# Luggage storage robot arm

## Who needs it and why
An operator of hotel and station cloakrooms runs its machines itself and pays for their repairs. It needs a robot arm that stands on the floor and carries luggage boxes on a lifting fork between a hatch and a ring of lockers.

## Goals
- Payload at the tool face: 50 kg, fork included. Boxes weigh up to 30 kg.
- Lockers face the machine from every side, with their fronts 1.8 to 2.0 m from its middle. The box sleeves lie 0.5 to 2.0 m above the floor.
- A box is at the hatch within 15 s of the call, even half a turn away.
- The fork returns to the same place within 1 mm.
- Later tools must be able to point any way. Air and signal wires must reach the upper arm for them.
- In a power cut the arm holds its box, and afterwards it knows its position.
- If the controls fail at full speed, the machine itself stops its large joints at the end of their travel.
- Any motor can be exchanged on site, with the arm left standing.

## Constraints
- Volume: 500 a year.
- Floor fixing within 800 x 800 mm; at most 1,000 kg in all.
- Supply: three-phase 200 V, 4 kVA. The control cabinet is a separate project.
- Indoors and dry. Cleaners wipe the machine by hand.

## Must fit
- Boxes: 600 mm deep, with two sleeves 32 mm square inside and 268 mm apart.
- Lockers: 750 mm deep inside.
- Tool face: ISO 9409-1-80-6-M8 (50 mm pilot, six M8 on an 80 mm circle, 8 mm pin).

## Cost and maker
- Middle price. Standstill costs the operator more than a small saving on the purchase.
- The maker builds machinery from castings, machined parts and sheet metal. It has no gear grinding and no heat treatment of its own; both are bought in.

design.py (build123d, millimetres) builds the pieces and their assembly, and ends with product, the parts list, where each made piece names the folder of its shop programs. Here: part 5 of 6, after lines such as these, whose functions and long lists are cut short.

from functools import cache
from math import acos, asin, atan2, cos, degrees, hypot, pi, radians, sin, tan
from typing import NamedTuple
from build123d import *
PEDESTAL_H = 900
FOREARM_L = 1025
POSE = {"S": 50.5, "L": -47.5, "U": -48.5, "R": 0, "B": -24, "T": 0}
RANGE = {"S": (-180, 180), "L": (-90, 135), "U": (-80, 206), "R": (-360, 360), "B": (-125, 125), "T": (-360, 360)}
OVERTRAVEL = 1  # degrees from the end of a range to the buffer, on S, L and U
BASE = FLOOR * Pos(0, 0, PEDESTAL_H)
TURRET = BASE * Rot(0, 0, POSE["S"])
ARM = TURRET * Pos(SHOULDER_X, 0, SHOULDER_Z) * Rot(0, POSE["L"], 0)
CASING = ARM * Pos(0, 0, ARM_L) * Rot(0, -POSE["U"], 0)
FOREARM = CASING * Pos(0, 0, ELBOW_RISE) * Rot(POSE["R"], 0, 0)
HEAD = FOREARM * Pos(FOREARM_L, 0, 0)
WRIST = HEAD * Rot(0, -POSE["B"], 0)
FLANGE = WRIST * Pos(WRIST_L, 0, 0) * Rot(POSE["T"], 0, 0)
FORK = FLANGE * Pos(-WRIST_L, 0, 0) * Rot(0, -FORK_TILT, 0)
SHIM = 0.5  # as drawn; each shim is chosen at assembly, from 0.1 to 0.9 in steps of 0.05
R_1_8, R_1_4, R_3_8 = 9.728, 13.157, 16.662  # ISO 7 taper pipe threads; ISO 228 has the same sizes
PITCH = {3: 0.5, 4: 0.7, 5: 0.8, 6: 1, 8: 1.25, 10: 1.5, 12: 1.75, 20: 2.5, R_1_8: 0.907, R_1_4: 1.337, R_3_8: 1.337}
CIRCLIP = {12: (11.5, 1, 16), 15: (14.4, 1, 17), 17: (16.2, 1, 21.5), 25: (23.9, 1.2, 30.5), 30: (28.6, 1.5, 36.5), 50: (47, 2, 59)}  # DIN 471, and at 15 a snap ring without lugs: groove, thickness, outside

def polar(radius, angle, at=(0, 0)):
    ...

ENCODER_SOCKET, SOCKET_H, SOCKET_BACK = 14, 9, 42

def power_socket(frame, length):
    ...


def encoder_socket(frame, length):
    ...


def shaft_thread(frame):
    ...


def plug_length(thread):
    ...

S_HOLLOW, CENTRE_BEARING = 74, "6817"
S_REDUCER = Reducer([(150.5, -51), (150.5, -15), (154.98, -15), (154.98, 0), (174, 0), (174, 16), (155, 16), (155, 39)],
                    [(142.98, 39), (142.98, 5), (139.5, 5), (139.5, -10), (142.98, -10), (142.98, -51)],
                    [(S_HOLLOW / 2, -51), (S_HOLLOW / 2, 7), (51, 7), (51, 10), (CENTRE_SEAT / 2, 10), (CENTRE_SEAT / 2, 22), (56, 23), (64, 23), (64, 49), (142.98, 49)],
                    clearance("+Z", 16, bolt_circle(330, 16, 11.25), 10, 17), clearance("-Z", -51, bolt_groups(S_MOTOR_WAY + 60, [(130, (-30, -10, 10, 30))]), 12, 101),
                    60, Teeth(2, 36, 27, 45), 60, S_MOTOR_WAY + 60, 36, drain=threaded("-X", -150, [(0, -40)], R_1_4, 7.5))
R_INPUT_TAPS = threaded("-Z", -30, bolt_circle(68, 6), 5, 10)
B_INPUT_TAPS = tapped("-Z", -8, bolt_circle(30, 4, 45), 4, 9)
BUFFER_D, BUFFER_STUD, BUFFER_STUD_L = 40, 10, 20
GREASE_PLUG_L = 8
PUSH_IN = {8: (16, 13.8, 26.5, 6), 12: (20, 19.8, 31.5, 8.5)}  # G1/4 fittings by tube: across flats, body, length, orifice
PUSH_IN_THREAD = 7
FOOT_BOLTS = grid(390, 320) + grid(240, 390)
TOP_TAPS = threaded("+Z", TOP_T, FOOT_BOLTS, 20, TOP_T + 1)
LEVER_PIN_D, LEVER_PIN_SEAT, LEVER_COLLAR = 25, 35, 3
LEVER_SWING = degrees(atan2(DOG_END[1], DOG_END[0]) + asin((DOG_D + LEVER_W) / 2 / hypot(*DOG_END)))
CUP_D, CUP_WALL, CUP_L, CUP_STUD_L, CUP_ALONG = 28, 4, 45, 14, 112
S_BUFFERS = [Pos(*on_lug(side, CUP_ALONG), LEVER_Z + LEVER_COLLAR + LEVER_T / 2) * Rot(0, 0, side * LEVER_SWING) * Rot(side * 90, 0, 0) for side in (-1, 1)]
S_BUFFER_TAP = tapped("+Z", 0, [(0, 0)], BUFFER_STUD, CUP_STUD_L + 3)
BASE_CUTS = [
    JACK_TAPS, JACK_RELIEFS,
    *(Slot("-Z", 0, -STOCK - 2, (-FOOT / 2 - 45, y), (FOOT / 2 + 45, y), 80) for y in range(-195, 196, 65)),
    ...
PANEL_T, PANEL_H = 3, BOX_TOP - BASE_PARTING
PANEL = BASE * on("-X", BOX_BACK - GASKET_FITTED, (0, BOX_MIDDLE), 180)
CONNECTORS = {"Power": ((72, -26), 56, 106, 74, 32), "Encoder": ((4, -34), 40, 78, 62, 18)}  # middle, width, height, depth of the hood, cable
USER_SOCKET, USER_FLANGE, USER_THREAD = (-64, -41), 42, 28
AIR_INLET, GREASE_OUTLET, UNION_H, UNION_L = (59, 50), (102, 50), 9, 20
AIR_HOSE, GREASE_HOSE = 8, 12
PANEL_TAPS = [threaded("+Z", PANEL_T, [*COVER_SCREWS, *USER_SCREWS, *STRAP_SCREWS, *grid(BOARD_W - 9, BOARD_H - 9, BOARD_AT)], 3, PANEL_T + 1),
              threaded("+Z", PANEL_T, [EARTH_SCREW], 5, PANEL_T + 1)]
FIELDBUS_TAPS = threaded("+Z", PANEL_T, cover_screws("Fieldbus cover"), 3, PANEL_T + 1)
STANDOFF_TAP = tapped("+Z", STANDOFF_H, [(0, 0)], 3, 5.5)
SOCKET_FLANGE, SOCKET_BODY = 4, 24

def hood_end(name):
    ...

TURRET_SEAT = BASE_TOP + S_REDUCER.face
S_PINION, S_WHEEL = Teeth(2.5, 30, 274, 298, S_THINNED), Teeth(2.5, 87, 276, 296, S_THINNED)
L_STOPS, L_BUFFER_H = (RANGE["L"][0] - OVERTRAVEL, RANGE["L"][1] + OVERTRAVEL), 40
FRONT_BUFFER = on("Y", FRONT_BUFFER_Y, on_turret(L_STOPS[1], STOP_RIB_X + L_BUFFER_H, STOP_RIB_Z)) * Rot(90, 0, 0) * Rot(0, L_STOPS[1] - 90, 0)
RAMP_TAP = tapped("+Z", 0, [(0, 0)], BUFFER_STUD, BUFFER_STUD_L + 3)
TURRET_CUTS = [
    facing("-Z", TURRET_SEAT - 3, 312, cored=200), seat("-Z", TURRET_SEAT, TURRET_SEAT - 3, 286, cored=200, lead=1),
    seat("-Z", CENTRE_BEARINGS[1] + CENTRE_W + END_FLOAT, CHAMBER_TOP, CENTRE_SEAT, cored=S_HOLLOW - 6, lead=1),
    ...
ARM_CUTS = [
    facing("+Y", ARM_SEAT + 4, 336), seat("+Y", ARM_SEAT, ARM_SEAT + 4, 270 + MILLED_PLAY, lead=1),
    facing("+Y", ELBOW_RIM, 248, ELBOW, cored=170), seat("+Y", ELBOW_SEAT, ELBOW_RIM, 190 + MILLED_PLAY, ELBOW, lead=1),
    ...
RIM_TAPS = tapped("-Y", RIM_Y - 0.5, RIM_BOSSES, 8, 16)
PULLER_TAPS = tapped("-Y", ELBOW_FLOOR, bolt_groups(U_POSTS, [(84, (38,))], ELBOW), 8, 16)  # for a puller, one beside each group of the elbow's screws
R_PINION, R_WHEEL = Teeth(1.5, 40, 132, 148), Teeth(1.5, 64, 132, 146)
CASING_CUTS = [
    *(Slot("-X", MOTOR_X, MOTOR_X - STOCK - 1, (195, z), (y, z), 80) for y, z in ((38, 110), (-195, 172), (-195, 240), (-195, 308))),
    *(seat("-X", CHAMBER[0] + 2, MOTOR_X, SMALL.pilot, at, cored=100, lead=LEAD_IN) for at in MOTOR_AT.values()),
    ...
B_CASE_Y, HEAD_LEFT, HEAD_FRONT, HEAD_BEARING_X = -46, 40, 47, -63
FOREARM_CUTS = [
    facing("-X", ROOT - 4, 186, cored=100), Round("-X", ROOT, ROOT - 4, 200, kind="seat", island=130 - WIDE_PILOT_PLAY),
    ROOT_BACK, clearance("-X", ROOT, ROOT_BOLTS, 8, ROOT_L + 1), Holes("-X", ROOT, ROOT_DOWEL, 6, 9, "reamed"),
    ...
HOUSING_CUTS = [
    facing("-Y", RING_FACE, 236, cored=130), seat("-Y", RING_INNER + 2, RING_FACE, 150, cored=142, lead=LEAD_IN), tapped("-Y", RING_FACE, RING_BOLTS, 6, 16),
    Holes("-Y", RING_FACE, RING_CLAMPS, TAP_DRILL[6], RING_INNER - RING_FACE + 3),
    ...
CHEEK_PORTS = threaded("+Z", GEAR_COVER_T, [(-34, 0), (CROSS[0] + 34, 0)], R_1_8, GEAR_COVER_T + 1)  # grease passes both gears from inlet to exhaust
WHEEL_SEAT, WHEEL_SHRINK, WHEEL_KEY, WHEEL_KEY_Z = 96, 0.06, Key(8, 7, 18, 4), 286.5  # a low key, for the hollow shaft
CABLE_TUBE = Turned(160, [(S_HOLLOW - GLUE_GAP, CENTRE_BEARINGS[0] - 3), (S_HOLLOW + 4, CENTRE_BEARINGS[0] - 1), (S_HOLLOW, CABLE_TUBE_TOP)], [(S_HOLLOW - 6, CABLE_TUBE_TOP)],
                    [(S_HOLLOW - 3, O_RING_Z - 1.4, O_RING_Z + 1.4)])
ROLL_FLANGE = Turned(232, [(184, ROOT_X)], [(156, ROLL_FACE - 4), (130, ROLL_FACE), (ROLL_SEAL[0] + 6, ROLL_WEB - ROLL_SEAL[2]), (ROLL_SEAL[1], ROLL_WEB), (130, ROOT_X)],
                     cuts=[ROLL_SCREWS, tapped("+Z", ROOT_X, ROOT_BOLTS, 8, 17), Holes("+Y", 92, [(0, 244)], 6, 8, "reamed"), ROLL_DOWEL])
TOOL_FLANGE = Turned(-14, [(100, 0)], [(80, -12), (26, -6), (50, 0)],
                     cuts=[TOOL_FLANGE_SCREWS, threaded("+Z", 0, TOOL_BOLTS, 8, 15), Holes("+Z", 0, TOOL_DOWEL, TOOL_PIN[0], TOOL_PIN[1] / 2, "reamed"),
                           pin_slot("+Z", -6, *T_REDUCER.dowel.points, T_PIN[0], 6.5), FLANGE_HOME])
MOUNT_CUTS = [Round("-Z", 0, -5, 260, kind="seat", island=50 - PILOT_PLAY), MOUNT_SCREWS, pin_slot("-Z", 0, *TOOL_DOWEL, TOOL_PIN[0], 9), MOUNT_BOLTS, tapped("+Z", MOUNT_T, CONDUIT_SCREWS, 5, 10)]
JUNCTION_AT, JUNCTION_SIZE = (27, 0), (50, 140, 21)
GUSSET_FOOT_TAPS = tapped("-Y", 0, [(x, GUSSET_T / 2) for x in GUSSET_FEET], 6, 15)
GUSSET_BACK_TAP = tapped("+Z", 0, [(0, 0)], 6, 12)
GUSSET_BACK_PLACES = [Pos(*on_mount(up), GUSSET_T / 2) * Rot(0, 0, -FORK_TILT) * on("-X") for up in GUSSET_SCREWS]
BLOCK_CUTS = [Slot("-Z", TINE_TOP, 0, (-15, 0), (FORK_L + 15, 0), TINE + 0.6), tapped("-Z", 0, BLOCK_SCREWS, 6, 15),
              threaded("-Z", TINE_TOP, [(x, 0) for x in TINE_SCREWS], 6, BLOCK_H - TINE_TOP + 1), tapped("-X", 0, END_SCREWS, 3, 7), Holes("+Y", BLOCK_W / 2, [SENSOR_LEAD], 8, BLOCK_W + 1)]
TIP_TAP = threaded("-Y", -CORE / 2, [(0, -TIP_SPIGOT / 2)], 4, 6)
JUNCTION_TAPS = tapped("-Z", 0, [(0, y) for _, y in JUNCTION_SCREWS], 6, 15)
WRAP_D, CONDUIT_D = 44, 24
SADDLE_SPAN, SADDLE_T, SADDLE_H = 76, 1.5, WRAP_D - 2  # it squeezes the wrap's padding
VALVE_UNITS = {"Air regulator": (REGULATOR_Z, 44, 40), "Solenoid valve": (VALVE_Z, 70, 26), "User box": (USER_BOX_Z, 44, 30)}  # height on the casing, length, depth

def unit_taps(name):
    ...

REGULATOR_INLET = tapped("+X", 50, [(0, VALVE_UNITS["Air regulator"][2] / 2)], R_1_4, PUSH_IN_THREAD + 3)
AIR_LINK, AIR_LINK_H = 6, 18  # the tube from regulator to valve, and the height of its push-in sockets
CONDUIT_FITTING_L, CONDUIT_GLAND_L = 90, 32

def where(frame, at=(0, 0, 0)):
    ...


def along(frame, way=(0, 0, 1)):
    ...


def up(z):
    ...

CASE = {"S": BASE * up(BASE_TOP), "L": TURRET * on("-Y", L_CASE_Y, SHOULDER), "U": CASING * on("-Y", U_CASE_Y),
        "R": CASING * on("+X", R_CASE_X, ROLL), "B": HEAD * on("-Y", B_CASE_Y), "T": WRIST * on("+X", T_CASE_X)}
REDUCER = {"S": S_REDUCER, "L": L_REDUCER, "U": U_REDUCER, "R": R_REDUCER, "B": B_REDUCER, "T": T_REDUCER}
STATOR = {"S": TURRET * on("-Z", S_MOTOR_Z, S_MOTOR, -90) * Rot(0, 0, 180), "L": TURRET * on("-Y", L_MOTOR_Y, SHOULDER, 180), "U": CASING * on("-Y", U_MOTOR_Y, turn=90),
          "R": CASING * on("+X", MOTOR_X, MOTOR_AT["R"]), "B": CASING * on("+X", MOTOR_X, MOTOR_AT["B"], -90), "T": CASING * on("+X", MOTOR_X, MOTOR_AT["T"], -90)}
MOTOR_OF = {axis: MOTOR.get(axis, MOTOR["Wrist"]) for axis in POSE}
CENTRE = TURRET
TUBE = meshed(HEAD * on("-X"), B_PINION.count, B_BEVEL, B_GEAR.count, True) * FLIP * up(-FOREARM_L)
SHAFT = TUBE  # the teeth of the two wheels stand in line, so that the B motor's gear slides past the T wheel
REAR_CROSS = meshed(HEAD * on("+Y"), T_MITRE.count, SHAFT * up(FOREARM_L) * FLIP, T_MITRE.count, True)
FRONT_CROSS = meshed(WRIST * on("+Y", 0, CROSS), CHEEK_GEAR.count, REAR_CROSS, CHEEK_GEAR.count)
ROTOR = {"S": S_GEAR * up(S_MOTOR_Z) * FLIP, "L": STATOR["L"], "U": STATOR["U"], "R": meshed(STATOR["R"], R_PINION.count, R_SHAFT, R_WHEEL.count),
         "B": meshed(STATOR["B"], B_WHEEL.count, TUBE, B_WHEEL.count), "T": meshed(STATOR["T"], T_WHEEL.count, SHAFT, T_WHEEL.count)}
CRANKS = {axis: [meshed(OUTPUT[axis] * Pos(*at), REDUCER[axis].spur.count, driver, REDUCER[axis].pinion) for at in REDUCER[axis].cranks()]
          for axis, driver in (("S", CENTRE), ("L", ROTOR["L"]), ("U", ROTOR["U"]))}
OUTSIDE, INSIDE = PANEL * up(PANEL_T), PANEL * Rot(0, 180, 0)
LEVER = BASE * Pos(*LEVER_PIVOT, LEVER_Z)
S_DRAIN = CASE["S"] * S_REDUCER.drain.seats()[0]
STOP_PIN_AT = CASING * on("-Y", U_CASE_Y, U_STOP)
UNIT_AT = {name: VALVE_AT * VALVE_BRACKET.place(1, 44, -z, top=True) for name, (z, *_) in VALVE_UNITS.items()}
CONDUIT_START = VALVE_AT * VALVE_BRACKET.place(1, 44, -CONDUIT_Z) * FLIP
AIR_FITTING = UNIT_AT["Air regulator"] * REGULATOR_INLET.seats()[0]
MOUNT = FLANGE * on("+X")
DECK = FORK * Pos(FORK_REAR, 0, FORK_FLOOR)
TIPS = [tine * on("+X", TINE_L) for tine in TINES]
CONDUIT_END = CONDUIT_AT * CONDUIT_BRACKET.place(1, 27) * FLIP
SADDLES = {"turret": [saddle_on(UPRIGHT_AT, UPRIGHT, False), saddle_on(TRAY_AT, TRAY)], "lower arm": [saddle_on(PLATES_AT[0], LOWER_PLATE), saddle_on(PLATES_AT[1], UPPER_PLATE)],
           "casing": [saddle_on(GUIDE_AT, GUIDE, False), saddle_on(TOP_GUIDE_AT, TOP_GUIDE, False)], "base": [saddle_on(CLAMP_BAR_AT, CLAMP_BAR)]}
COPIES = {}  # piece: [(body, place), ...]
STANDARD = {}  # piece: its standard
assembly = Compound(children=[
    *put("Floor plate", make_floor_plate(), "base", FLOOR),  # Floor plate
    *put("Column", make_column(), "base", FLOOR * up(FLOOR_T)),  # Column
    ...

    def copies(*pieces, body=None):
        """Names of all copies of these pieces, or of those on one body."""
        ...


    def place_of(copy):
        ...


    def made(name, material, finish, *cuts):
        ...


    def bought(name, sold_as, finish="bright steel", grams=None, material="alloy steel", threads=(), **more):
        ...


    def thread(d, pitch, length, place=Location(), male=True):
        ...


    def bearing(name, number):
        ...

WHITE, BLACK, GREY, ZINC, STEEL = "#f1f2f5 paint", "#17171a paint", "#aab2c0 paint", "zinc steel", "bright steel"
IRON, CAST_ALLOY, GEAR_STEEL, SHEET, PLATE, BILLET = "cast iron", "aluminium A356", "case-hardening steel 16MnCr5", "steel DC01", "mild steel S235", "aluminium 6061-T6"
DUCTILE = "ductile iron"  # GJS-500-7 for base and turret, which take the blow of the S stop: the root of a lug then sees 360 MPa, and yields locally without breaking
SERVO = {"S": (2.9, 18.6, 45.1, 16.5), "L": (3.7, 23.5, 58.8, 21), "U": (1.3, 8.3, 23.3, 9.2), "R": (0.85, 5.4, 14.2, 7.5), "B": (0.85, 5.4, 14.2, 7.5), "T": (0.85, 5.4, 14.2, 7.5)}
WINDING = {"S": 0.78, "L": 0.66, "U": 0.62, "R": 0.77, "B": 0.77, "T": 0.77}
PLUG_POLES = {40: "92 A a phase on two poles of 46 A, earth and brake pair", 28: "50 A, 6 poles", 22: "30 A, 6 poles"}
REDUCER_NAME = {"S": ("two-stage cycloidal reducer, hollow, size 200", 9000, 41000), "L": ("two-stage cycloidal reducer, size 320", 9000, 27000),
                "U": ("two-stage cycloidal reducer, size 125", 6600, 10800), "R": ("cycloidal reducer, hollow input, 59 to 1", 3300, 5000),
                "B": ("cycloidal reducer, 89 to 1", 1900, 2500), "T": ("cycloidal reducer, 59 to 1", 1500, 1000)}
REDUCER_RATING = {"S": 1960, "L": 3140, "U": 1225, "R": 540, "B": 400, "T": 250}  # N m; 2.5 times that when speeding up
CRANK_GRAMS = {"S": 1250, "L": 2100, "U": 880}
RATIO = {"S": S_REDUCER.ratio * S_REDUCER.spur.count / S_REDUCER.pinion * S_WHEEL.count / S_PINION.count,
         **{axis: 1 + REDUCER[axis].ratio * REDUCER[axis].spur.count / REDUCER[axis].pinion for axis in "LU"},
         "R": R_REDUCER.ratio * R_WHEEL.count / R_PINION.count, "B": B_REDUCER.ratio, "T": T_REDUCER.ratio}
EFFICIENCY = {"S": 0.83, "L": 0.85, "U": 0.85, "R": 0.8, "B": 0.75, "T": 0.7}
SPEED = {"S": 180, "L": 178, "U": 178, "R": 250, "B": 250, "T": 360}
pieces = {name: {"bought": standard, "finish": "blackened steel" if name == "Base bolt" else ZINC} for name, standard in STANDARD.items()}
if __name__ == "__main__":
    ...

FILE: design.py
    for entry in (
            made("Floor plate", "mild steel S235", WHITE), made("Column", "mild steel S235", WHITE), made("Top plate", "mild steel S235", WHITE, TOP_TAPS),
            made("Base", DUCTILE, WHITE, *BASE_CUTS), made("Stop lever", "steel C45", ZINC), made("Panel", SHEET, GREY, *PANEL_TAPS), made("Panel gasket", "foam", "black rubber"),
            made("Blank cover", SHEET, GREY), made("Fieldbus plate", SHEET, GREY, FIELDBUS_TAPS), made("Fieldbus cover", SHEET, BLACK),
            made("Battery strap", "stainless steel 304", "stainless steel"), made("Battery board", "FR4", "green plastic"),
            made("Turret", DUCTILE, WHITE, *TURRET_CUTS), made("Stop dog", "alloy steel 42CrMo4", WHITE), made("Motor base", IRON, WHITE), made("Cable tube", "mild steel S235", ZINC), made("Lower arm", IRON, WHITE, *ARM_CUTS, RIM_TAPS, PULLER_TAPS),
            made("Elbow casing", CAST_ALLOY, WHITE, *CASING_CUTS), made("Forearm", CAST_ALLOY, WHITE, *FOREARM_CUTS), made("Bend housing", CAST_ALLOY, WHITE, *HOUSING_CUTS),
            *(made(name, GEAR_STEEL, STEEL) for name in ("Centre gear", "Centre wheel", "S input gear", "L input gear", "U input gear", "R input gear", "Motor gear", "R wheel", "B wheel", "T wheel", "Cheek gear")),
            made("Drive tube", "steel C45", STEEL), made("Drive shaft", "alloy steel 42CrMo4", STEEL), made("Cross shaft", "alloy steel 42CrMo4", STEEL),
            made("Roll flange", "steel C45", WHITE, *ROLL_FLANGE.cuts), made("Trunnion", "steel C45", STEEL), made("Bearing sleeve", "steel C45", STEEL),
            made("Side flange", BILLET, WHITE), made("Gear cover", BILLET, WHITE, CHEEK_PORTS), made("Tool flange", "steel C45", "yellow zinc steel", *TOOL_FLANGE.cuts),
            made("Fork mount", BILLET, "aluminium", *MOUNT_CUTS), made("Fork gusset", BILLET, "aluminium", GUSSET_FOOT_TAPS), made("Fork plate", BILLET, "aluminium"),
            made("Tine block", BILLET, "aluminium", *BLOCK_CUTS), made("Block end plate", "stainless steel 304", "stainless steel"), made("Tine", "stainless steel 304", "stainless steel"),
            made("Tine nose", "stainless steel 304", "stainless steel"), made("Tine core", BILLET, "aluminium"), made("Tine tip", BILLET, "aluminium", TIP_TAP), made("Saddle", SHEET, ZINC), made("Conduit bracket", PLATE, ZINC),
            made("Clamp bar", PLATE, ZINC), made("Elbow stop pin", "alloy steel 42CrMo4", ZINC), made("Elbow buffer", "TPU", "#e6e4dc plastic"),
            made("S buffer", PLATE, ZINC), made("Lever pin", "alloy steel 42CrMo4", ZINC),
            bought("L buffer", f"stop buffer {BUFFER_D} x {L_BUFFER_H}, polyurethane 95 Shore A on a steel plate with stud M{BUFFER_STUD}", "black rubber", 90, "polyurethane",
                   [thread(BUFFER_STUD, PITCH[BUFFER_STUD], -BUFFER_STUD_L)]),
            bought("Tube bush", "push-in cable protection bush for a 68 mm bore", "black plastic", 14, "PA6"),
            *(made(name, PLATE, BLACK) for name in ("Harness tray", "Harness upright", "Lower harness plate", "Upper harness plate", "Elbow guide", "Top guide", "Valve bracket")),
            {"Base washer": {"bought": "ISO7089 M20", "finish": "yellow zinc steel"}, "Fork screw": {"bought": "ISO10642 M6x25"},
             "Tip screw": {"bought": "ISO10642 M4x8"}, "Forearm dowel": {"bought": "ISO2338 6x15"}, "Tool dowel": {"bought": "ISO2338 8x16"},
             "Flange dowel": {"bought": "ISO2338 6x12"}, "Base dowel": {"bought": "ISO2338 12x40"}},
            *(bought(f"{name} {part}", f"heavy-duty rectangular connector, {rating}, bulkhead housing and hood with lever", "#c4c9d2 paint", grams, "aluminium")
              for name, rating, grams in (("Power", "250 V, 15 poles of 45 A, 9 of 25 A, 12 of 10 A and earth", 380), ("Encoder", "42 poles, 250 V 10 A", 170)) for part in ("socket", "hood")),
            bought("User socket", "round flange socket, 24 poles, 250 V 5 A", "black plastic", 60, "aluminium", [thread(USER_THREAD, 1.5, SOCKET_H, up(SOCKET_FLANGE))]),
            bought("User plug", "round keyed plug, 24 poles, 250 V 5 A", "black plastic", 70, "aluminium", [thread(USER_THREAD, 1.5, SOCKET_H + 1, male=False)]),
            *(bought(name, f"bulkhead union, Rc 3/8 to {tube} mm push-in, 10 bar", "nickel", 60, "brass", [thread(20, 1.5, -UNION_L), thread(R_3_8, PITCH[R_3_8], -11, up(UNION_H), male=False)])
              for name, tube in (("Air inlet", AIR_HOSE), ("Grease outlet", GREASE_HOSE))),
            *(bought(name, f"straight push-in fitting G1/4 for {tube} mm tube, with sealing ring", "nickel", grams, "brass", [thread(R_1_4, PITCH[R_1_4], -PUSH_IN_THREAD)])
              for name, tube, grams in (("Air fitting", AIR_HOSE, 22), ("S drain fitting", GREASE_HOSE, 40))),
            *(bought(name, "bulkhead nut M20 x 1.5", "nickel", 8, "brass", [thread(20, 1.5, 5, male=False)]) for name in ("Air inlet nut", "Grease outlet nut", "Conduit nut", "Gland nut")),
            bought("Standoff", "hexagon standoff M3 x 8, male and female", "brass", 2, "brass", [thread(3, PITCH[3], -3), *STANDOFF_TAP.threads()]),
            bought("Battery pack", "lithium thionyl chloride encoder battery 3.6 V 2 Ah, primary, with fuse, lead and plug", "#5a3fa0 plastic", 25, "PVC"),
            bought("Tube O-ring", "O-ring 70 x 2, NBR", "black rubber", 1, "rubber NBR"), bought("End cap", "rubber-covered end cap 56 x 8, NBR", "black rubber", 18, "rubber NBR"),
            # Lips that run at motor speed are of FKM; the bend seal turns only with the joint.
            *(bought(f"{name} seal", f"rotary shaft seal {size}, type A, fkm", "black rubber", grams, "rubber FKM")
              for name, size, grams in (("S", "50 x 72 x 12.5", 50), ("L", "50 x 72 x 8", 37), ("U", "30 x 47 x 7", 16), ("Motor", "27 x 42 x 7", 13), ("Roll", "35 x 52 x 7", 19))),
            bought("Bend seal", "rotary shaft seal 48 x 68 x 7, type A, nbr", "black rubber", 28, "rubber NBR"),
            bought("Wear sleeve", "seal track ring IR 30 x 35 x 17 EGS, 60 HRC, ground free of lead to Ra 0.4", material="bearing steel"),
            *(bought(f"{name} plug", f"taper screw plug DIN906 {size}", ZINC, grams, threads=[thread(d, PITCH[d], -GREASE_PLUG_L)])
              for size, d, grams, names in (("R1/8", R_1_8, 4, ("Casing grease", "B grease", "T grease", "Cheek grease")), ("R1/4", R_1_4, 8, ("S grease", "L grease", "Arm grease")), ("R3/8", R_3_8, 12, ("S exhaust", "S drain", "Air")))
              for name in names),
            bought("Gasket spacer", "spacer ring 5.3 x 9 x 2", ZINC), bought("T wheel spacer", "spacer ring 12 x 16 x 1, thickness chosen at assembly"), bought("Lever shim", "shim ring DIN 988 25 x 35 x 1"),
            *(bought(f"{name} shim", f"shim ring {size} x {SHIM}, thickness chosen at assembly")
              for name, size in (("Mitre", "12 x 16"), ("B pinion", "30 x 37"), ("B gear", "38 x 44"), ("Front bearing", "DIN 988 45 x 55"))),
            bought("Front bearing circlip", "bore circlip DIN 472 55 x 2", "blackened steel", material="spring steel", flexible=True),
            *(bought(name, "crimp ring terminal M5, yellow, 4-6 mm2", *more) for name, *more in (("Earth lug", "tin", 1.41, "copper, tinned"), ("Earth lug sleeve", "yellow plastic", 0.19, "pvc"))),
            *(bought(f"{name} circlip", f"shaft circlip DIN 471 {d} x {CIRCLIP[d][1]}", "blackened steel", material="spring steel", flexible=True)
              for name, d in (("S gear", 50), ("R gear", 17), ("Tube", 30), ("T wheel", 12), ("Mitre", 12), ("Cheek", 12), ("Lever", LEVER_PIN_D))),
            *(bought(f"{name} key", f"parallel key DIN6885 A {key.w} x {key.h} x {key.l}", material="steel C45")
              for name, key in (("Centre wheel", WHEEL_KEY), *((f"{a} motor", MOTOR_OF[a][0].key) for a in POSE))),
            bearing("Centre bearing", CENTRE_BEARING), bearing("S gear bearing", "6310"), bearing("R gear bearing", "6003"), bearing("Rear tube bearing", "6006"),
            bearing("Front tube bearing", "6006"), bearing("Support bearing", "6909"), bearing("Cross bearing", "6001"), bearing("Shaft bearing", "6901"), bearing("Steady bearing", "6702"),
            bought("Steady ring", "lathe-cut rubber ring 21 x 22.2 x 4, NBR 50 Shore A", "black rubber", material="rubber NBR", flexible=True),
            bought("Steady circlip", "shaft circlip without lugs, SW 15 x 1", "blackened steel", material="spring steel", flexible=True),
            *(bought(f"{axis} gear washer", "shaft end washer 6.4 x 28 x 3") for axis in "BT"),
            bought("B mitre pinion", "mitre gear, module 2, 32 teeth, hardened, bore with an involute spline of 58 teeth, module 0.5"),
            bought("B mitre gear", "mitre gear, module 2, 32 teeth, hardened, bore 16 with four holes"),
            bought("T mitre gear", "mitre gear, module 1.5, 24 teeth, hardened, bore with an involute spline of 22 teeth, module 0.5"),
            bought("Box sensor", "diffuse photoelectric sensor 8 mm, 24 V 0.4 W", "black plastic", 12, "PBT-GF30"),
            bought("Junction box", "sensor junction box, 24 V", "black plastic", 160, "PA6-GF30", JUNCTION_TAPS.threads()),
            bought("Conduit fitting", "conduit fitting M20 with bend protector", "black plastic", 45, "PA6", [thread(20, 1.5, -10)]),
            bought("Conduit gland", "straight conduit fitting M20", "black plastic", 22, "PA6", [thread(20, 1.5, -10)]),
            *(bought(name, sold_as, finish, grams, "aluminium", unit_taps(name).threads()) for name, sold_as, finish, grams in (
                ("Air regulator", "air regulator with a gauge in its knob, inlet G1/4, outlet 6 mm push-in, 10 bar", "#8c9096 paint", 220), ("Solenoid valve", "5/2 solenoid valve 24 V 1 W, inlet 6 mm push-in, with blanking plugs in its outlets", BLACK, 190),
                ("User box", "outlet box of the user wires, with a 24-pole round socket", BLACK, 120)))):
        pieces |= entry
    for axis, (frame, length) in MOTOR_OF.items():
        kw, _, _, kg = SERVO[axis]
        motor = f"AC servo motor 200 V {kw} kW, {WINDING[axis]} Nm/A, to {round(SPEED[axis] * RATIO[axis] / 6 + 50, -2):.0f} rpm, with 24 V holding brake and absolute encoder, axis {axis}"
        sockets = [thread(frame.socket, 1.5, SOCKET_H, power_socket(frame, length)), thread(ENCODER_SOCKET, 1, SOCKET_H, encoder_socket(frame, length))]
        pieces |= bought(f"{axis} motor", motor, BLACK, 750 * kg, "aluminium", sockets) | bought(f"{axis} motor rotor", motor, STEEL, 250 * kg, threads=shaft_thread(frame).threads())
        pieces |= bought(f"{axis} power plug", f"round keyed motor plug M{frame.socket}, 250 V {PLUG_POLES[frame.socket]}", "black plastic", 4 * frame.socket, "aluminium", [thread(frame.socket, 1.5, SOCKET_H + 1, male=False)])
        pieces |= bought(f"{axis} encoder plug", "round keyed encoder plug M14, 10 poles", "black plastic", 25, "aluminium", [thread(ENCODER_SOCKET, 1, SOCKET_H + 1, male=False)])
        unit, (kind, case, output) = REDUCER[axis], REDUCER_NAME[axis]
        reducer = f"{kind}, {REDUCER_RATING[axis]} N m"
        pieces |= bought(f"{axis} reducer case", reducer, WHITE, case, threads=unit.drain.threads() if unit.drain else ())
        pieces |= bought(f"{axis} reducer output", reducer, STEEL, output, threads=unit.output_holes.threads() if unit.output_holes.kind == "tapped" else ())
        pieces |= bought(f"{axis} reducer crank", reducer, STEEL, CRANK_GRAMS[axis]) if unit.spur else \
            bought(f"{axis} reducer input", reducer, STEEL, round(output / 6), threads={"R": R_INPUT_TAPS.threads(), "B": B_INPUT_TAPS.threads(), "T": ()}[axis])
    pieces["Battery strap"]["flexible"] = True
    pieces["Air regulator"]["threads"] += REGULATOR_INLET.threads()
    pieces["S buffer"]["threads"] = [thread(BUFFER_STUD, PITCH[BUFFER_STUD], -CUP_STUD_L)]
    pieces["Base"]["threads"] += [thread(BUFFER_STUD, PITCH[BUFFER_STUD], -S_BUFFER_TAP.depth, place, male=False) for place in S_BUFFERS]
    pieces["Turret"]["threads"] += [thread(BUFFER_STUD, PITCH[BUFFER_STUD], -RAMP_TAP.depth, FRONT_BUFFER, male=False)]
    pieces["Fork gusset"]["threads"] += [thread(6, PITCH[6], -GUSSET_BACK_TAP.depth, place, male=False) for place in GUSSET_BACK_PLACES]

    bodies = {}
    for piece in COPIES:
        for copy, (body, _) in zip(copies(piece), COPIES[piece]):
            bodies.setdefault(body, []).append(copy)

    # ---------------------------------------------------------------- joints
    def hinge(name, carrier, moves, frame, axis=(0, 0, 1), at=(0, 0, 0), **more):
        return {"name": name, "type": "hinge", "on": carrier, "moves": moves, "at": where(frame, at), "axis": along(frame, axis), **more}

    LINKS = ["base", "turret", "lower arm", "casing", "forearm", "wrist", "fork"]
    AXIS = {"S": (TURRET * up(TURRET_SEAT), (0, 0, 1)), "L": (ARM, (0, 1, 0)), "U": (CASING, (0, -1, 0)), "R": (FOREARM, (1, 0, 0)), "B": (WRIST, (0, -1, 0)), "T": (FLANGE, (1, 0, 0))}
    # S, L and U have buffered stops just beyond the controller's limits; the wrist has the limits alone.
    stops = [{"joint": "L", "at": end - POSE["L"], "between": ["Lower arm-1", f"L buffer-{k + 1}"]} for k, end in enumerate(L_STOPS)]
    stops += [{"joint": "U", "at": end + way * OVERTRAVEL - POSE["U"], "between": ["Elbow buffer-1", "Lower arm-1"]} for way, end in zip((-1, 1), RANGE["U"])]
    stops += [{"joint": "stop lever", "at": way * LEVER_SWING, "between": ["Stop lever-1", f"S buffer-{k + 1}"]} for k, way in enumerate((-1, 1))]
    joints = [hinge(axis, LINKS[k], LINKS[k + 1], *AXIS[axis], range=[end - POSE[axis] for end in RANGE[axis]]) for k, axis in enumerate(POSE)]
    joints += [hinge(f"{axis} rotor", COPIES[f"{axis} motor"][0][0], f"{axis} rotor", ROTOR[axis]) for axis in POSE]
    joints += [hinge(f"{axis} crank {k + 1}", COPIES[f"{axis} reducer output"][0][0], f"{axis} crank {k + 1}", place) for axis in CRANKS for k, place in enumerate(CRANKS[axis])]
    joints += [hinge(f"{axis} input", COPIES[f"{axis} reducer case"][0][0], f"{axis} input", CASE[axis]) for axis in "RBT"]
    joints += [hinge("centre gear", "turret", "centre gear", CENTRE * up(S_WHEEL.start)), hinge("drive tube", "forearm", "drive tube", TUBE * up(FOREARM_L + HEAD_BEARING_X)),
               hinge("drive shaft", "forearm", "drive shaft", SHAFT * up(FOREARM_L + HEAD_BEARING_X)), hinge("rear cross shaft", "forearm", "rear cross shaft", REAR_CROSS * up(HEAD_LEFT)),
               hinge("front cross shaft", "wrist", "front cross shaft", FRONT_CROSS * up(HEAD_LEFT)), hinge("stop lever", "base", "stop lever", LEVER, range=[-LEVER_SWING, LEVER_SWING])]

    def mesh(follows, drive, ratio, follower, driver, **more):
        return {"follows": follows, "drive": drive, "ratio": ratio, "between": [follower, driver], **more}

    couples = [
        *(mesh(f"{axis} crank {k}", axis, way * REDUCER[axis].ratio, f"{axis} reducer crank-{k}", f"{axis} reducer {moving}-1", unit=True)
          for axis, way, moving in (("S", -1, "output"), ("L", 1, "output"), ("U", 1, "case")) for k in (1, 2, 3)),
        mesh("centre gear", "S crank 1", -S_REDUCER.spur.count / S_REDUCER.pinion, "Centre gear-1", "S reducer crank-1"),
        mesh("S rotor", "centre gear", S_WHEEL.count / S_PINION.count, "S input gear-1", "Centre wheel-1"),
        *(mesh(f"{axis} rotor", f"{axis} crank 1", -RATIO[axis] / REDUCER[axis].ratio, f"{axis} input gear-1", f"{axis} reducer crank-1", planet=True) for axis in "LU"),
        *(mesh(f"{axis} input", axis, -REDUCER[axis].ratio, f"{axis} reducer input-1", f"{axis} reducer output-1", unit=True) for axis in "RBT"),
        mesh("R rotor", "R input", -R_WHEEL.count / R_PINION.count, "R input gear-1", "R wheel-1"),
        mesh("drive tube", "B input", 1, "B mitre pinion-1", "B mitre gear-1"), mesh("B rotor", "drive tube", -1, "Motor gear-1", "B wheel-1"),
        mesh("front cross shaft", "T input", -1, "T mitre gear-3", "T mitre gear-4"), mesh("rear cross shaft", "front cross shaft", -1, "Cheek gear-1", "Cheek gear-2"),
        mesh("drive shaft", "rear cross shaft", 1, "T mitre gear-1", "T mitre gear-2"), mesh("T rotor", "drive shaft", -1, "Motor gear-2", "T wheel-1")]
    # The wrist is a differential: roll adds to the turns of the B and T motors, and bend to those of the T motor. A couple and a "with" name one joint each
    drives = [{"joint": axis, "by": [f"{axis} motor-1", f"{axis} motor rotor-1"], "rated": round(SERVO[axis][1] * RATIO[axis] * EFFICIENCY[axis]),
               "peak": round(min(SERVO[axis][2] * RATIO[axis] * EFFICIENCY[axis], 2.5 * REDUCER_RATING[axis])), "speed": SPEED[axis], "brake": True,
               **({"with": "R"} if axis == "B" else {"with": "B"} if axis == "T" else {})} for axis in POSE]

    # Seals and the end cap are drawn at their nominal size; their rubber is 0.3 larger, and that holds them
    pressed = [("Wear sleeve-1", "Drive tube-1"), ("Centre wheel-1", "Centre gear-1"), ("Lever pin-1", "Base-1"), ("Elbow buffer-1", "Elbow stop pin-1"),
               *((copy, "Centre gear-1") for copy in copies("Centre bearing inner ring")), ("S gear bearing inner ring-1", "S input gear-1"),
               ("S seal-1", "Motor base-1"), ("L seal-1", "Turret-1"), ("U seal-1", "Elbow casing-1"), ("Roll seal-1", "Roll flange-1"), ("End cap-1", "Forearm-1"),
               *((copy, "Cable tube-1") for copy in copies("Tube bush")), *((copy, "Top plate-1") for copy in copies("Base dowel")),
               ("Tool dowel-1", "Tool flange-1"), ("Flange dowel-1", "T reducer output-1"),
               ("R gear bearing inner ring-1", "R input gear-1"), ("Bend seal-1", "Bend housing-1"), *((f"Motor seal-{k + 1}", f"{axis} motor-1") for k, axis in enumerate("RBT")),
               ("Rear tube bearing outer ring-1", "R wheel-1"), ("Front tube bearing outer ring-1", "Forearm-1"), *((copy, "Drive tube-1") for copy in copies("Shaft bearing outer ring")),
               ("Steady ring-1", "Drive tube-1"), ("Support bearing inner ring-1", "Trunnion-1"), ("Support bearing outer ring-1", "Bend housing-1"),
               *((f"Cross bearing outer ring-{k}", "Trunnion-1" if k < 3 else "Bearing sleeve-1") for k in (1, 2, 3, 4))]
    joins = [["Column-1", "Floor plate-1", "weld"], ["Column-1", "Top plate-1", "weld"],  # MIG fillets all round
             *([f"Tine nose-{k}", f"Tine-{k}", "weld"] for k in (1, 2)),  # TIG, along the sides and in front; the face toward the box stays free
             ["Battery strap-1", "Battery pack-1", "clamp"],
             *([a, b, "press"] for a, b in pressed), ["Cable tube-1", "S reducer output-1", "glue"], ["Steady ring-1", "Steady bearing outer ring-1", "glue"],
             *([f"{a}-{k}", f"{b}-{k}", "glue"] for k in (1, 2) for a, b in (("Tine core", "Tine"), ("Box sensor", "Tine tip")))]
    # Faces that close a grease bath get liquid gasket, and screws that reach into one get sealant; neither is listed as a join
    # Cap screws are of class 12.9, and all screws and nuts are set with thread locker; their conical spring washers are left out

    # ---------------------------------------------------------------- order of assembly
    def fit(*names, way=(0, 0, 1), travel=60, by=None, path=None):
        """One step. names: copies, pieces or @groups; way and path are in the frame by, or in that of the first copy."""
        listed = [copy for name in names for copy in (copies(name) if name in COPIES else [name])]
        frame = by or place_of(listed[0])
        return {"put": listed, "path": [along(frame, move) for move in path]} if path else {"put": listed, "from": along(frame, way), "travel": travel}

    def drive_in(*names):
        return [fit(name, travel=int(STANDARD[name].split("x")[1]) + 5) for name in names]

    def each(*names, **how):
        return [fit(copy, **how) for name in names for copy in (copies(name) if name in COPIES else [name])]

    def rings(name, k=1, **how):
        return fit(f"{name} inner ring-{k}", f"{name} outer ring-{k}", **how)

    def group(name, steps, **how):
        return [{"group": name, "steps": steps}, fit("@" + name, **how)]

    def servo(axis):
        seal = [fit(f"Motor seal-{'RBT'.index(axis) + 1}", travel=65)] if axis in "RBT" else []
        return [fit(f"{axis} motor", f"{axis} motor rotor"), *seal, fit(f"{axis} motor key", travel=20)]

    def reducer_parts(axis):
        return [f"{axis} reducer case", f"{axis} reducer output", f"{axis} reducer {'crank' if REDUCER[axis].spur else 'input'}"]

    def earthing(k):
        return [fit(f"Earth nut-{2 * k - 1}", travel=16), fit(f"Earth lug-{k}", f"Earth lug sleeve-{k}", travel=16), fit(f"Earth nut-{2 * k}", travel=16)]

    def bracket(name, k, *more, travel=12):
        """A harness bracket with saddle k, then its own screws."""
        saddle = [fit(f"Saddle-{k}", travel=12), *(fit(f"Saddle {kind}-{2 * k - 1}", f"Saddle {kind}-{2 * k}", travel=16) for kind in ("screw", "nut"))]
        return [*group(name.lower(), [fit(name), *saddle, *more], by=place_of(f"{name}-1"), travel=travel), *drive_in(name + " screw")]

    def mitre_on(k, travel=22):
        return [*each(f"Mitre shim-{2 * k - 1}", f"T mitre gear-{k}", f"Mitre shim-{2 * k}", way=DOWN, travel=travel), fit(f"Mitre circlip-{k}", travel=travel - 10)]

    def cartridge(k, sleeve):
        return [fit(sleeve), rings("Cross bearing", 2 * k - 1, travel=15), rings("Cross bearing", 2 * k, travel=20), fit(f"Cross shaft-{k}", travel=80), *mitre_on(k + 1)]

    DOWN, AHEAD, BEHIND, LEFT, RIGHT = (0, 0, -1), (1, 0, 0), (-1, 0, 0), (0, 1, 0), (0, -1, 0)
    roll_unit = [fit(*reducer_parts("R")), fit("R wheel", way=DOWN), *drive_in("R wheel screw"),
                 rings("Rear tube bearing", way=DOWN, travel=20),
                 *group("hollow shaft", [fit("Drive tube"), fit("Wear sleeve", way=DOWN, travel=180), fit("Tube circlip-3", way=DOWN, travel=55), rings("Shaft bearing", 2, travel=15)], by=TUBE, travel=170),
                 fit("B wheel", way=DOWN, travel=40), fit("Tube circlip-1", travel=8),
                 *group("inner shaft", [fit("Drive shaft"), fit("Steady circlip-1", travel=480), rings("Steady bearing", travel=480), fit("Steady ring", travel=480), fit("Steady circlip-2", travel=480)], by=SHAFT, way=DOWN, travel=950),
                 rings("Shaft bearing", travel=35),
                 fit("T wheel spacer", way=DOWN, travel=30), fit("T wheel", way=DOWN, travel=30), fit("T wheel circlip", travel=6)]
    bend_unit = [fit("Bend housing"), *each("T grease plug", travel=15), *group("twist reducer", [fit(*reducer_parts("T")), *mitre_on(4)], by=CASE["T"], travel=60), *drive_in("T case screw"),
                 *group("front cartridge", cartridge(2, "Bearing sleeve"), by=FRONT_CROSS, travel=90), *drive_in("Sleeve screw"),
                 fit("Flange dowel", travel=15), fit("Tool flange", travel=20), *drive_in("T output screw"), fit("Tool dowel", travel=15)]
    upper_arm = [
        fit("Elbow casing"), fit(*reducer_parts("U"), travel=50), *drive_in("U case screw"), fit("U seal", way=DOWN, travel=40), *each("Casing grease plug", travel=15),
        *group("elbow stop", [fit("Elbow stop pin"), fit("Elbow buffer", travel=70)], by=STOP_PIN_AT, travel=90), *drive_in("Stop pin screw"),
        *group("U drive", [*servo("U"), fit("U input gear"), *drive_in("U gear screw")], by=STATOR["U"], way=DOWN, travel=130), *drive_in("U motor screw"),
        *group("roll unit", roll_unit, by=CASE["R"], travel=140), *drive_in("R case screw"),
        *group("R drive", [*servo("R"), fit("R input gear"), *drive_in("R gear screw"), rings("R gear bearing", travel=20), fit("R gear circlip", travel=6)],
               by=CASING, path=[(-11.5, 0, 0), (0, -8, 0), (-120, 0, 0)]), *drive_in("R motor screw"),
        *(step for k, axis in enumerate("BT") for step in (
            *group(f"{axis} drive", [*servo(axis), fit(f"Motor gear-{k + 1}", by=STATOR[axis]), fit(f"{axis} gear washer", travel=10), *drive_in(f"{axis} gear screw")], by=STATOR[axis], way=DOWN, travel=80),
            *drive_in(f"{axis} motor screw"))),
        fit("Roll flange", travel=800), *drive_in("R output screw"), fit("Roll seal", way=DOWN, travel=750), fit("Forearm dowel", travel=15),
        fit("Forearm", way=AHEAD, travel=750), *drive_in("Forearm screw"), rings("Front tube bearing", travel=120),
        *each("Front bearing shim", "Front bearing circlip", travel=105), fit("B pinion shim-1", way=DOWN, travel=105), fit("B mitre pinion", by=HEAD, path=[(41, 0, 0), (0, -90, 0)]),
        fit("B pinion shim-2", way=DOWN, travel=90), fit("Tube circlip-2", travel=90), *mitre_on(1, 80), fit("End cap", travel=15), *each("B grease plug", travel=15),
        *group("bend unit", bend_unit, by=WRIST, way=AHEAD, travel=200),
        *group("rear cartridge", cartridge(1, "Trunnion"), by=REAR_CROSS, travel=90), *drive_in("Trunnion screw"), fit("Bend seal", travel=45), rings("Support bearing", travel=40),
        *each("Cheek gear", travel=30), fit("Cheek circlip", travel=10), fit("Gear cover", travel=20), *drive_in("Gear cover screw"), fit("Cheek grease plug", travel=15),
        *group("bend reducer", [fit(*reducer_parts("B")), fit("B gear shim", way=DOWN, travel=15), fit("B mitre gear", way=DOWN, travel=15), *drive_in("B mitre screw")], by=CASE["B"], travel=80),
        *drive_in("B case screw"), fit("Side flange", travel=20), *drive_in("Side ring screw", "B output screw")]
    panel = [fit("Panel"), fit("Fieldbus plate", travel=10), *drive_in("Fieldbus plate screw"), fit("Blank cover", "Fieldbus cover", travel=10), *drive_in("Cover screw", "Panel earth screw"), *earthing(1),
             fit("Power socket", "Power hood", travel=30), fit("Encoder socket", "Encoder hood", travel=30),
             *drive_in("Socket screw"), fit("Socket nut", travel=10), fit("User socket", travel=30), *drive_in("User socket screw"),
             fit("Air inlet", "Grease outlet", travel=30), fit("Air inlet nut", "Grease outlet nut", travel=25), fit("Air plug", "S drain plug", travel=15),
             fit("Standoff", travel=10), fit("Battery board", travel=10), *drive_in("Board screw"), fit("Battery pack", travel=30), fit("Battery strap", travel=30), *drive_in("Strap screw")]
    robot = [
        fit("Base"), *each("S buffer", travel=20), fit("Lever pin", travel=40), fit("Stop lever", travel=40), *each("Lever shim", "Lever circlip", travel=10), *drive_in("Base earth screw"), *earthing(2),
        fit(*reducer_parts("S"), travel=70), *drive_in("S case screw"), fit("S drain fitting", by=BASE, path=[(-10, 0, 0), (0, 0, -50), (-240, 0, 0)]),
        *group("tube", [fit("Cable tube"), fit("Tube O-ring", travel=25)], by=TURRET, travel=110),
        *group("centre", [fit("Centre gear"), fit("Centre wheel key", travel=15), fit("Centre wheel", travel=45), rings("Centre bearing", 1, way=DOWN, travel=15), rings("Centre bearing", 2, travel=15)], by=TURRET, travel=130),
        *group("turret", [fit("Turret"), fit("Stop dog", way=DOWN, travel=85), *drive_in("Dog screw")], by=TURRET, travel=130), *drive_in("S output screw"),
        *each("Tube bush", travel=20), *bracket("Clamp bar", 7, travel=220), *each("S grease plug", "S exhaust plug", "L grease plug", travel=15),
        *group("S drive", [fit("S input gear"), rings("S gear bearing", travel=70), fit("S gear circlip", travel=40), fit("Motor base", travel=70), fit("S seal", way=DOWN, travel=40),
                           *group("S motor", servo("S"), by=TURRET, travel=90), *drive_in("S gear screw")], by=TURRET, travel=220), fit("Motor base screw", travel=260), *drive_in("S motor screw"),
        fit(*reducer_parts("L"), travel=70), *drive_in("L case screw"), fit("L seal", way=DOWN, travel=35),
        *group("L drive", [*servo("L"), fit("L input gear", travel=80), *drive_in("L gear screw")], by=STATOR["L"], way=DOWN, travel=150), *drive_in("L motor screw"),
        *bracket("Harness tray", 2, *bracket("Harness upright", 1), fit("Harness upright nut", travel=10)), *each("L buffer", travel=25),
        fit("Lower arm", way=RIGHT, travel=40), *drive_in("L output screw"), *group("upper arm", upper_arm, by=CASING, way=LEFT, travel=40), *drive_in("U output screw"), fit("Arm grease plug", travel=15),
        *group("gasket", [fit("Panel gasket"), fit("Gasket spacer", travel=5)], by=PANEL, travel=10), *group("panel", panel, by=PANEL, travel=40), *drive_in("Panel screw"),
        *bracket("Lower harness plate", 3), *bracket("Upper harness plate", 4), *bracket("Elbow guide", 5), *bracket("Top guide", 6),
        fit("Valve bracket", travel=12), *drive_in("Valve bracket screw"), fit("Conduit gland", travel=15), fit("Gland nut", travel=10),
        fit(*VALVE_UNITS, travel=20), *drive_in("Air service screw"), fit("Air fitting", travel=10), *each(*(f"{axis} {kind} plug" for axis in POSE for kind in ("power", "encoder")), travel=12)]
    fork = [fit("Fork plate"), fit("Junction box", travel=10), fit("Fork screw-13", "Fork screw-14", travel=30),
            *(step for k in (1, 2) for step in group(f"tine {k}", [
                fit(f"Tine block-{k}"), *group(f"prong {k}", [fit(f"Tine-{k}"), fit(f"Tine nose-{k}", travel=10), fit(f"Tine core-{k}", way=BEHIND, travel=240)], by=DECK, way=DOWN, travel=50),
                fit(f"Tine screw-{2 * k - 1}", f"Tine screw-{2 * k}", travel=45), *group(f"tip {k}", [fit(f"Tine tip-{k}"), fit(f"Box sensor-{k}", travel=35)], by=TIPS[k - 1], travel=25),
                fit(f"Tip screw-{k}", travel=12), fit(f"Block end plate-{k}", travel=10), fit(*copies("End plate screw")[4 * k - 4:4 * k], travel=12)], by=DECK, travel=20)),
            fit(*copies("Fork screw")[:8], travel=30)]
    order = [fit("Floor plate"), fit("Column"), fit("Top plate"), fit("Base dowel", travel=25), *group("robot", robot, by=BASE, travel=100), fit("User plug", travel=12),
             *(fit(f"{name}-{k + 1}", by=BASE, path=[(0, 0, 60), (0, y, 0)]) for name in ("Base washer", "Base bolt") for k, (_, y) in enumerate(FOOT_BOLTS)),
             *group("mount", [fit("Fork mount"), fit("Fork gusset", by=MOUNT, travel=20), *drive_in("Gusset screw"), fit("Conduit bracket", travel=10), *drive_in("Conduit bracket screw"),
                              fit("Conduit fitting", travel=15), fit("Conduit nut", travel=10)], by=MOUNT, travel=20), *drive_in("Mount bolt"),
             *group("fork", fork, by=DECK, way=DOWN, travel=80), fit(*copies("Fork screw")[8:12], travel=30)]

    # ---------------------------------------------------------------- cables
    def via(body, frame, *points):
        """Points (x, y, z) of a cable's way, or (x, y, z, direction) where it is held."""
        return [(body, Vector(where(frame, p[:3])), Vector(along(frame, p[3])).normalized() if p[3:] else None) for p in points]

    def tangents(way):
        steps = [(b[1] - a[1]).normalized() for a, b in zip(way, way[1:])]
        return [(body, at, held or (before + after).normalized()) for (body, at, held), before, after in zip(way, steps[:1] + steps, steps + steps[-1:])]

    def strand(way, radius, angle):
        """The way of one cable in a bundle, at that radius from its middle."""
        side, lay = Vector(along(BASE, LEFT)), []
        for body, at, heading in tangents(way):
            side = (side - heading * side.dot(heading)).normalized()
            a, b = polar(radius, angle)
            lay.append((body, at + side * a + heading.cross(side) * b, heading))
        return lay

    def cable(d, finish, way):
        return {"d": d, "finish": finish, "through": [[body, tuple(at), tuple(heading)] for body, at, heading in tangents(way)]}

    def into_plug(axis, kind):
        frame, length = MOTOR_OF[axis]
        socket, size = (power_socket, frame.socket) if kind == "power" else (encoder_socket, ENCODER_SOCKET)
        return via(COPIES[f"{axis} motor"][0][0], STATOR[axis] * socket(frame, length), (0, 0, plug_length(size), DOWN))

    def behind_panel(at, across=0, height=0):
        return via("base", PANEL * Pos(*at), (across, height, PANEL_T - 14, DOWN))

    def hanging(at, out, *points):
        return via("base", OUTSIDE * Pos(*at), (0, 0, out, UP)) + via("base", BASE, *points)

    def tie(body, frame, at, d=WRAP_D, shift=0):
        ring = frame * Plane(at[:3], z_dir=at[3]).location
        return cable(3, "white plastic", via(body, ring, *((*polar(d / 2 + 1, a), shift, (*polar(1, a + 90), 0)) for a in range(0, 360, 88))))

    def through_saddle(body, k, way):
        return [(body, Vector(where(SADDLES[body][k], (0, 0, SADDLE_H / 2))), Vector(along(SADDLES[body][k], (0, way, 0))))]

    UP = (0, 0, 1)
    # The leads are clamped in a rubber cuff in the base's neck, and in their wrap on the turret's upright. The 1,030 mm between take the twist of S, 175 degrees a metre.
    # Under the turret they lie loose, in a slack loop round the base, where none is bent to less than four of its diameters; the wrap bends with three of its own.
    # Round shoulder and elbow it hangs outside the arm's sweep, with slack for the whole range.
    TIES = {"turret": [(-208, -14, 456, (-1, -0.35, -0.2)), (-296, -145, 392, (0.1, -1, -0.4))], "casing": [(-10, 150, 385, (-0.6, 1, -0.1))]}  # nylon ties close the wrap
    LEAD_TIES = [((-205, 125, 403, (0.44, 0.9, -0.3)), 22), ((0, 255, 353, (1, -0.12, -0.1)), 22), ((-225, 5, 488, (-0.75, 0.4, 0.55)), 20)]  # they pair the leads of L and of S
    BUNDLE_TIE = ((-135, 224, 322, (-0.55, 0.17, -0.82)), 52)
    SLACK_LOOP = [(-133, 35, 96), (-92, 57, 92), (-50, 94, 80), (-4, 125, 66), (43, 128, 45), (93, 103, 33), (123, 60, 29), (124, 14, 28), (102, -25, 36), (66, -45, 57), (29, -41, 91), (2, -10, 148)]
    WRAP_BEND = 135
    cuff = via("base", SADDLES["base"][0], (0, 25, SADDLE_H / 2, RIGHT), (0, -20, SADDLE_H / 2, RIGHT))
    _, on_upright, _ = through_saddle("turret", 0, -1)[0]
    x, y, z = (TURRET.inverse() * Pos(on_upright)).position
    arch = via("turret", TURRET, *((x + WRAP_BEND * c, y * (1 - c), z - WRAP_BEND * (1 - s), (-s, s * y / WRAP_BEND, c)) for c, s in (polar(1, a) for a in (0, 15, 50))))
    to_tube = cuff + via("base", BASE, *SLACK_LOOP, (0, 0, CABLE_TUBE.start + 35, UP)) + arch[:1]
    to_turret = arch[1:] + through_saddle("turret", 0, -1)
    over_arm = [*via("turret", TURRET, TIES["turret"][0], (-274, -70, 426), TIES["turret"][1], (-240, -207, 369)), *through_saddle("turret", 1, 1), *via("turret", TURRET, (-55, -228, 376), (20, -255, 398), (95, -285, 440)),
                *via("lower arm", ARM, (8, -296, -10), (14, -296, 80)), *through_saddle("lower arm", 0, -1), *through_saddle("lower arm", 1, -1),
                *via("lower arm", ARM, (-40, -338, 570), (-102, -345, 675), (-84, -360, 780), (20, -365, 817)), *via("casing", CASING, (175, -355, 0), (292, -332, 38)), *through_saddle("casing", 0, -1),
                *via("casing", CASING, (326, -292, 238), (316, -192, 276), (294, -105, 300), (228, -85, 360)), *through_saddle("casing", 1, -1),
                *via("casing", CASING, (42, -52, 374), (20, 55, 383), *TIES["casing"], (-60, 195, 370))]
    to_turret_motors = to_tube + to_turret + via("turret", TURRET, (-160, -9, 462, BEHIND))
    to_elbow = to_tube + to_turret + over_arm
    # lead: diameter, place in its socket, place in the bundle (radius, angle), way from the bundle to the motor
    LEADS = {
        ("S", "power"): (14, (-10, 28), (5, 231), [(-225, 5, 485), (-268, 55, 545), (-268, 112, 594)]),
        ("S", "encoder"): (6, (-6, 18), (17, 317), [(-220, 4, 494), (-222, 60, 595), (-175, 120, 658)]),
        ("L", "power"): (16, (10, 28), (12, 0), [(-218, 50, 438), (-205, 125, 400), (-120, 240, 366), (0, 255, 350), (98, 215, 344, (1, -0.45, 0))]),
        ("L", "encoder"): (6, (6, 18), (17, 97), [(-218, 52, 450), (-205, 128, 411), (-120, 241, 377), (0, 255, 361), (112, 262, 400)]),
        ("U", "power"): (11, (-10, 0), (14.5, 129), [(-135, 228, 318), (-172, 232, 215), (-184, 215, 110), (-176, 172, 25)]),
        ("U", "encoder"): (5, (-6, 0), (17.5, 41), [(-128, 236, 318), (-163, 240, 215), (-165, 232, 110), (-130, 212, 22)]),
        ("R", "power"): (9.5, (10, 0), (15, 68), [(-145, 212, 322), (-195, 195, 232), (-205, 125, 178), (-180, 45, 190), (-168, -15, 270), (-125, -58, 345), (-80, -76, 352)]),
        ("R", "encoder"): (5, (6, 0), (17.5, 230), [(-150, 205, 328), (-203, 190, 240), (-212, 122, 188), (-187, 42, 198), (-172, -20, 268), (-148, -62, 312)]),
        ("B", "power"): (9.5, (-10, -28), (15, 172), [(-118, 238, 322), (-135, 262, 235), (-100, 250, 160)]),
        ("B", "encoder"): (5, (-6, -18), (6.5, 110), [(-138, 218, 325), (-160, 220, 235), (-140, 198, 160)]),
        ("T", "power"): (9.5, (10, -28), (15, 288), [(-95, 232, 345), (-88, 242, 298)]),
        ("T", "encoder"): (5, (6, -18), (7.5, 65), [(-112, 212, 345), (-122, 196, 298)])}
    # The cabinet is left out. It takes 200 V three-phase, 4 kVA, and holds the breaker, six servo amplifiers with overload trips, the brake board and the fused 24 V supply.
    # Its two-channel stop button opens the contactors ahead of the amplifiers and drops the brakes.
    # Panel and base have an earth stud each, and every motor an earth core. The currents at 200 V are peaks of 3 s at most.
    # Rail                               Cable and plug                        Load
    # 200 V from amplifier 1; 58 A       power cable, S power lead, plug M40   S motor (4 x 3.5 mm2; 24 A rated); two 45 A poles a phase at the base
    # 200 V from amplifier 2; 89 A       power cable, L power lead, plug M40   L motor (4 x 5.5 mm2; 36 A rated); two 45 A poles a phase
    # 200 V from amplifier 3; 38 A       power cable, U power lead, plug M28   U motor (4 x 2 mm2; 13 A rated); one 45 A pole a phase
    # 200 V from amplifiers 4-6; 19 A    power cable, R, B and T power leads   wrist motors (4 x 1.25 mm2; 7 A rated); one 25 A pole a phase
    # 24 V from the brake board; 4.5 A   a pair in each power lead             six brakes, 1 A on S and L, 0.5 A on the others
    # 5 V from the amplifiers; 1 A       encoder cable, six encoder leads      six absolute encoders, serial, 0.15 A each
    # 3.6 V from the battery; 0.2 mA     battery board, the encoder leads      turn counters of the encoders while the power is off
    # 24 V from the I/O board; 0.5 A     user cable, user lead, conduit        two box sensors (inputs 1, 2), air valve (output 1)
    # The air line runs from the panel's inlet to the regulator's port, and on to the valve. It is there for other tools: the fork takes no air, so inlet and outlets are plugged.
    cables = [
        cable(CONNECTORS["Power"][4], "black rubber", hanging(CONNECTORS["Power"][0], hood_end("Power"), (-575, -70, 0), (-520, -66, -135), (-450, -88, -300), (-430, -105, -700), (-560, -120, 16 - PEDESTAL_H, BEHIND))),
        cable(CONNECTORS["Encoder"][4], "black rubber", hanging(CONNECTORS["Encoder"][0], hood_end("Encoder"), (-545, -18, 5), (-500, -38, -130), (-440, -62, -300), (-420, -78, -720), (-560, -90, 9 - PEDESTAL_H, BEHIND))),
        cable(12, "black rubber", hanging(USER_SOCKET, SOCKET_FLANGE + plug_length(USER_THREAD), (-482, 45, 15), (-470, -10, -125), (-430, -48, -300), (-412, -60, -730), (-560, -70, 6 - PEDESTAL_H, BEHIND))),
        cable(WRAP_D, "black rubber", cuff), cable(WRAP_D, "#8b8983 plastic", to_turret + over_arm),
        *(tie(body, frame, at) for body, frame in (("turret", TURRET), ("casing", CASING)) for at in TIES[body]),
        tie("turret", TURRET, TIES["turret"][1], shift=8),
        *(tie("turret", TURRET, at, d) for at, d in LEAD_TIES), *(tie("casing", CASING, *BUNDLE_TIE, shift) for shift in (-7, 7)),
        *(cable(d, "black rubber", behind_panel(CONNECTORS[kind.title()][0], *pin) + strand(to_turret_motors if axis in "SL" else to_elbow, *lay)
                + (via("turret", TURRET, *branch) if axis in "SL" else via("casing", CASING, *branch)) + into_plug(axis, kind)) for (axis, kind), (d, pin, lay, branch) in LEADS.items()),
        # user lead and air hose, each with its service loop at the elbow
        cable(8, "#55585f plastic", behind_panel(USER_SOCKET) + strand(to_elbow, 16, 206) + via("casing", CASING, (-85, 235, 355), (-40, 275, 368), (60, 280, 352), (105, 275, 290), (85, 255, 190), (45, 245, 85), (0, 228, 48),
                                                                                             (-15, 205, 100), (45, 192, 152)) + via("casing", UNIT_AT["User box"], (0, 0, VALVE_UNITS["User box"][2] + 16, DOWN))),
        cable(AIR_HOSE, "#55585f plastic", via("base", OUTSIDE, (*AIR_INLET, -UNION_L, DOWN)) + strand(to_elbow, 16, 254)
              + via("casing", CASING, (-115, 250, 335), (-178, 275, 200), (-170, 278, 85), (-70, 278, 12), (50, 278, 14), (140, 295, 80), (152, 318, 170))
              + via("casing", AIR_FITTING, (0, 0, PUSH_IN[AIR_HOSE][2], DOWN))),
        cable(AIR_LINK, "#55585f plastic", [at for name, end in (("Air regulator", -1), ("Solenoid valve", 1))
                                            for at in via("casing", UNIT_AT[name], (0, end * VALVE_UNITS[name][1] / 2, AIR_LINK_H, RIGHT))]),
        cable(GREASE_HOSE, "white plastic", via("base", S_DRAIN, (0, 0, PUSH_IN[GREASE_HOSE][2], UP)) + via("base", BASE, (-222, -6, 160), (-280, -58, 154))
              + via("base", OUTSIDE, (*GREASE_OUTLET, -UNION_L, UP))),
        cable(4, "black rubber", via("casing", CASING, (142, 205, 170, BEHIND), (96, 214, 180), (80, 214, 215, UP), (92, 200, 258), (130, 190, 273, AHEAD))),  # user box to valve
        cable(6, "black rubber", via("casing", CASING, (142, 205, 146, BEHIND), (72, 214, 215, UP), (88, 205, 305)) + via("casing", CONDUIT_START, (0, 0, -10, UP))),  # user box to conduit
        # The conduit hangs free between its two fittings. Its slack serves the whole of B with R within 180 degrees either way and T within 90, which the cell's program keeps while the fork is on.
        cable(CONDUIT_D, "#24252b plastic", via("casing", CONDUIT_START, (0, 0, CONDUIT_GLAND_L, UP)) + via("casing", CASING, (290, 135, 380), (365, 5, 432), (475, -95, 465), (590, -105, 456), (700, -100, 400))
              + via("forearm", HEAD, (-215, -100, 112), (-135, -100, 104), (0, -95, 165)) + via("fork", FORK, (85, -30, 205), (175, 32, 182)) + via("fork", CONDUIT_END, (0, 0, CONDUIT_FITTING_L, DOWN))),
        cable(6, "black rubber", via("fork", CONDUIT_END, (0, 0, -10, DOWN)) + via("fork", DECK, (79, 53, 38, DOWN), (JUNCTION_AT[0] + JUNCTION_SIZE[0] / 2, 53, 11, BEHIND))),
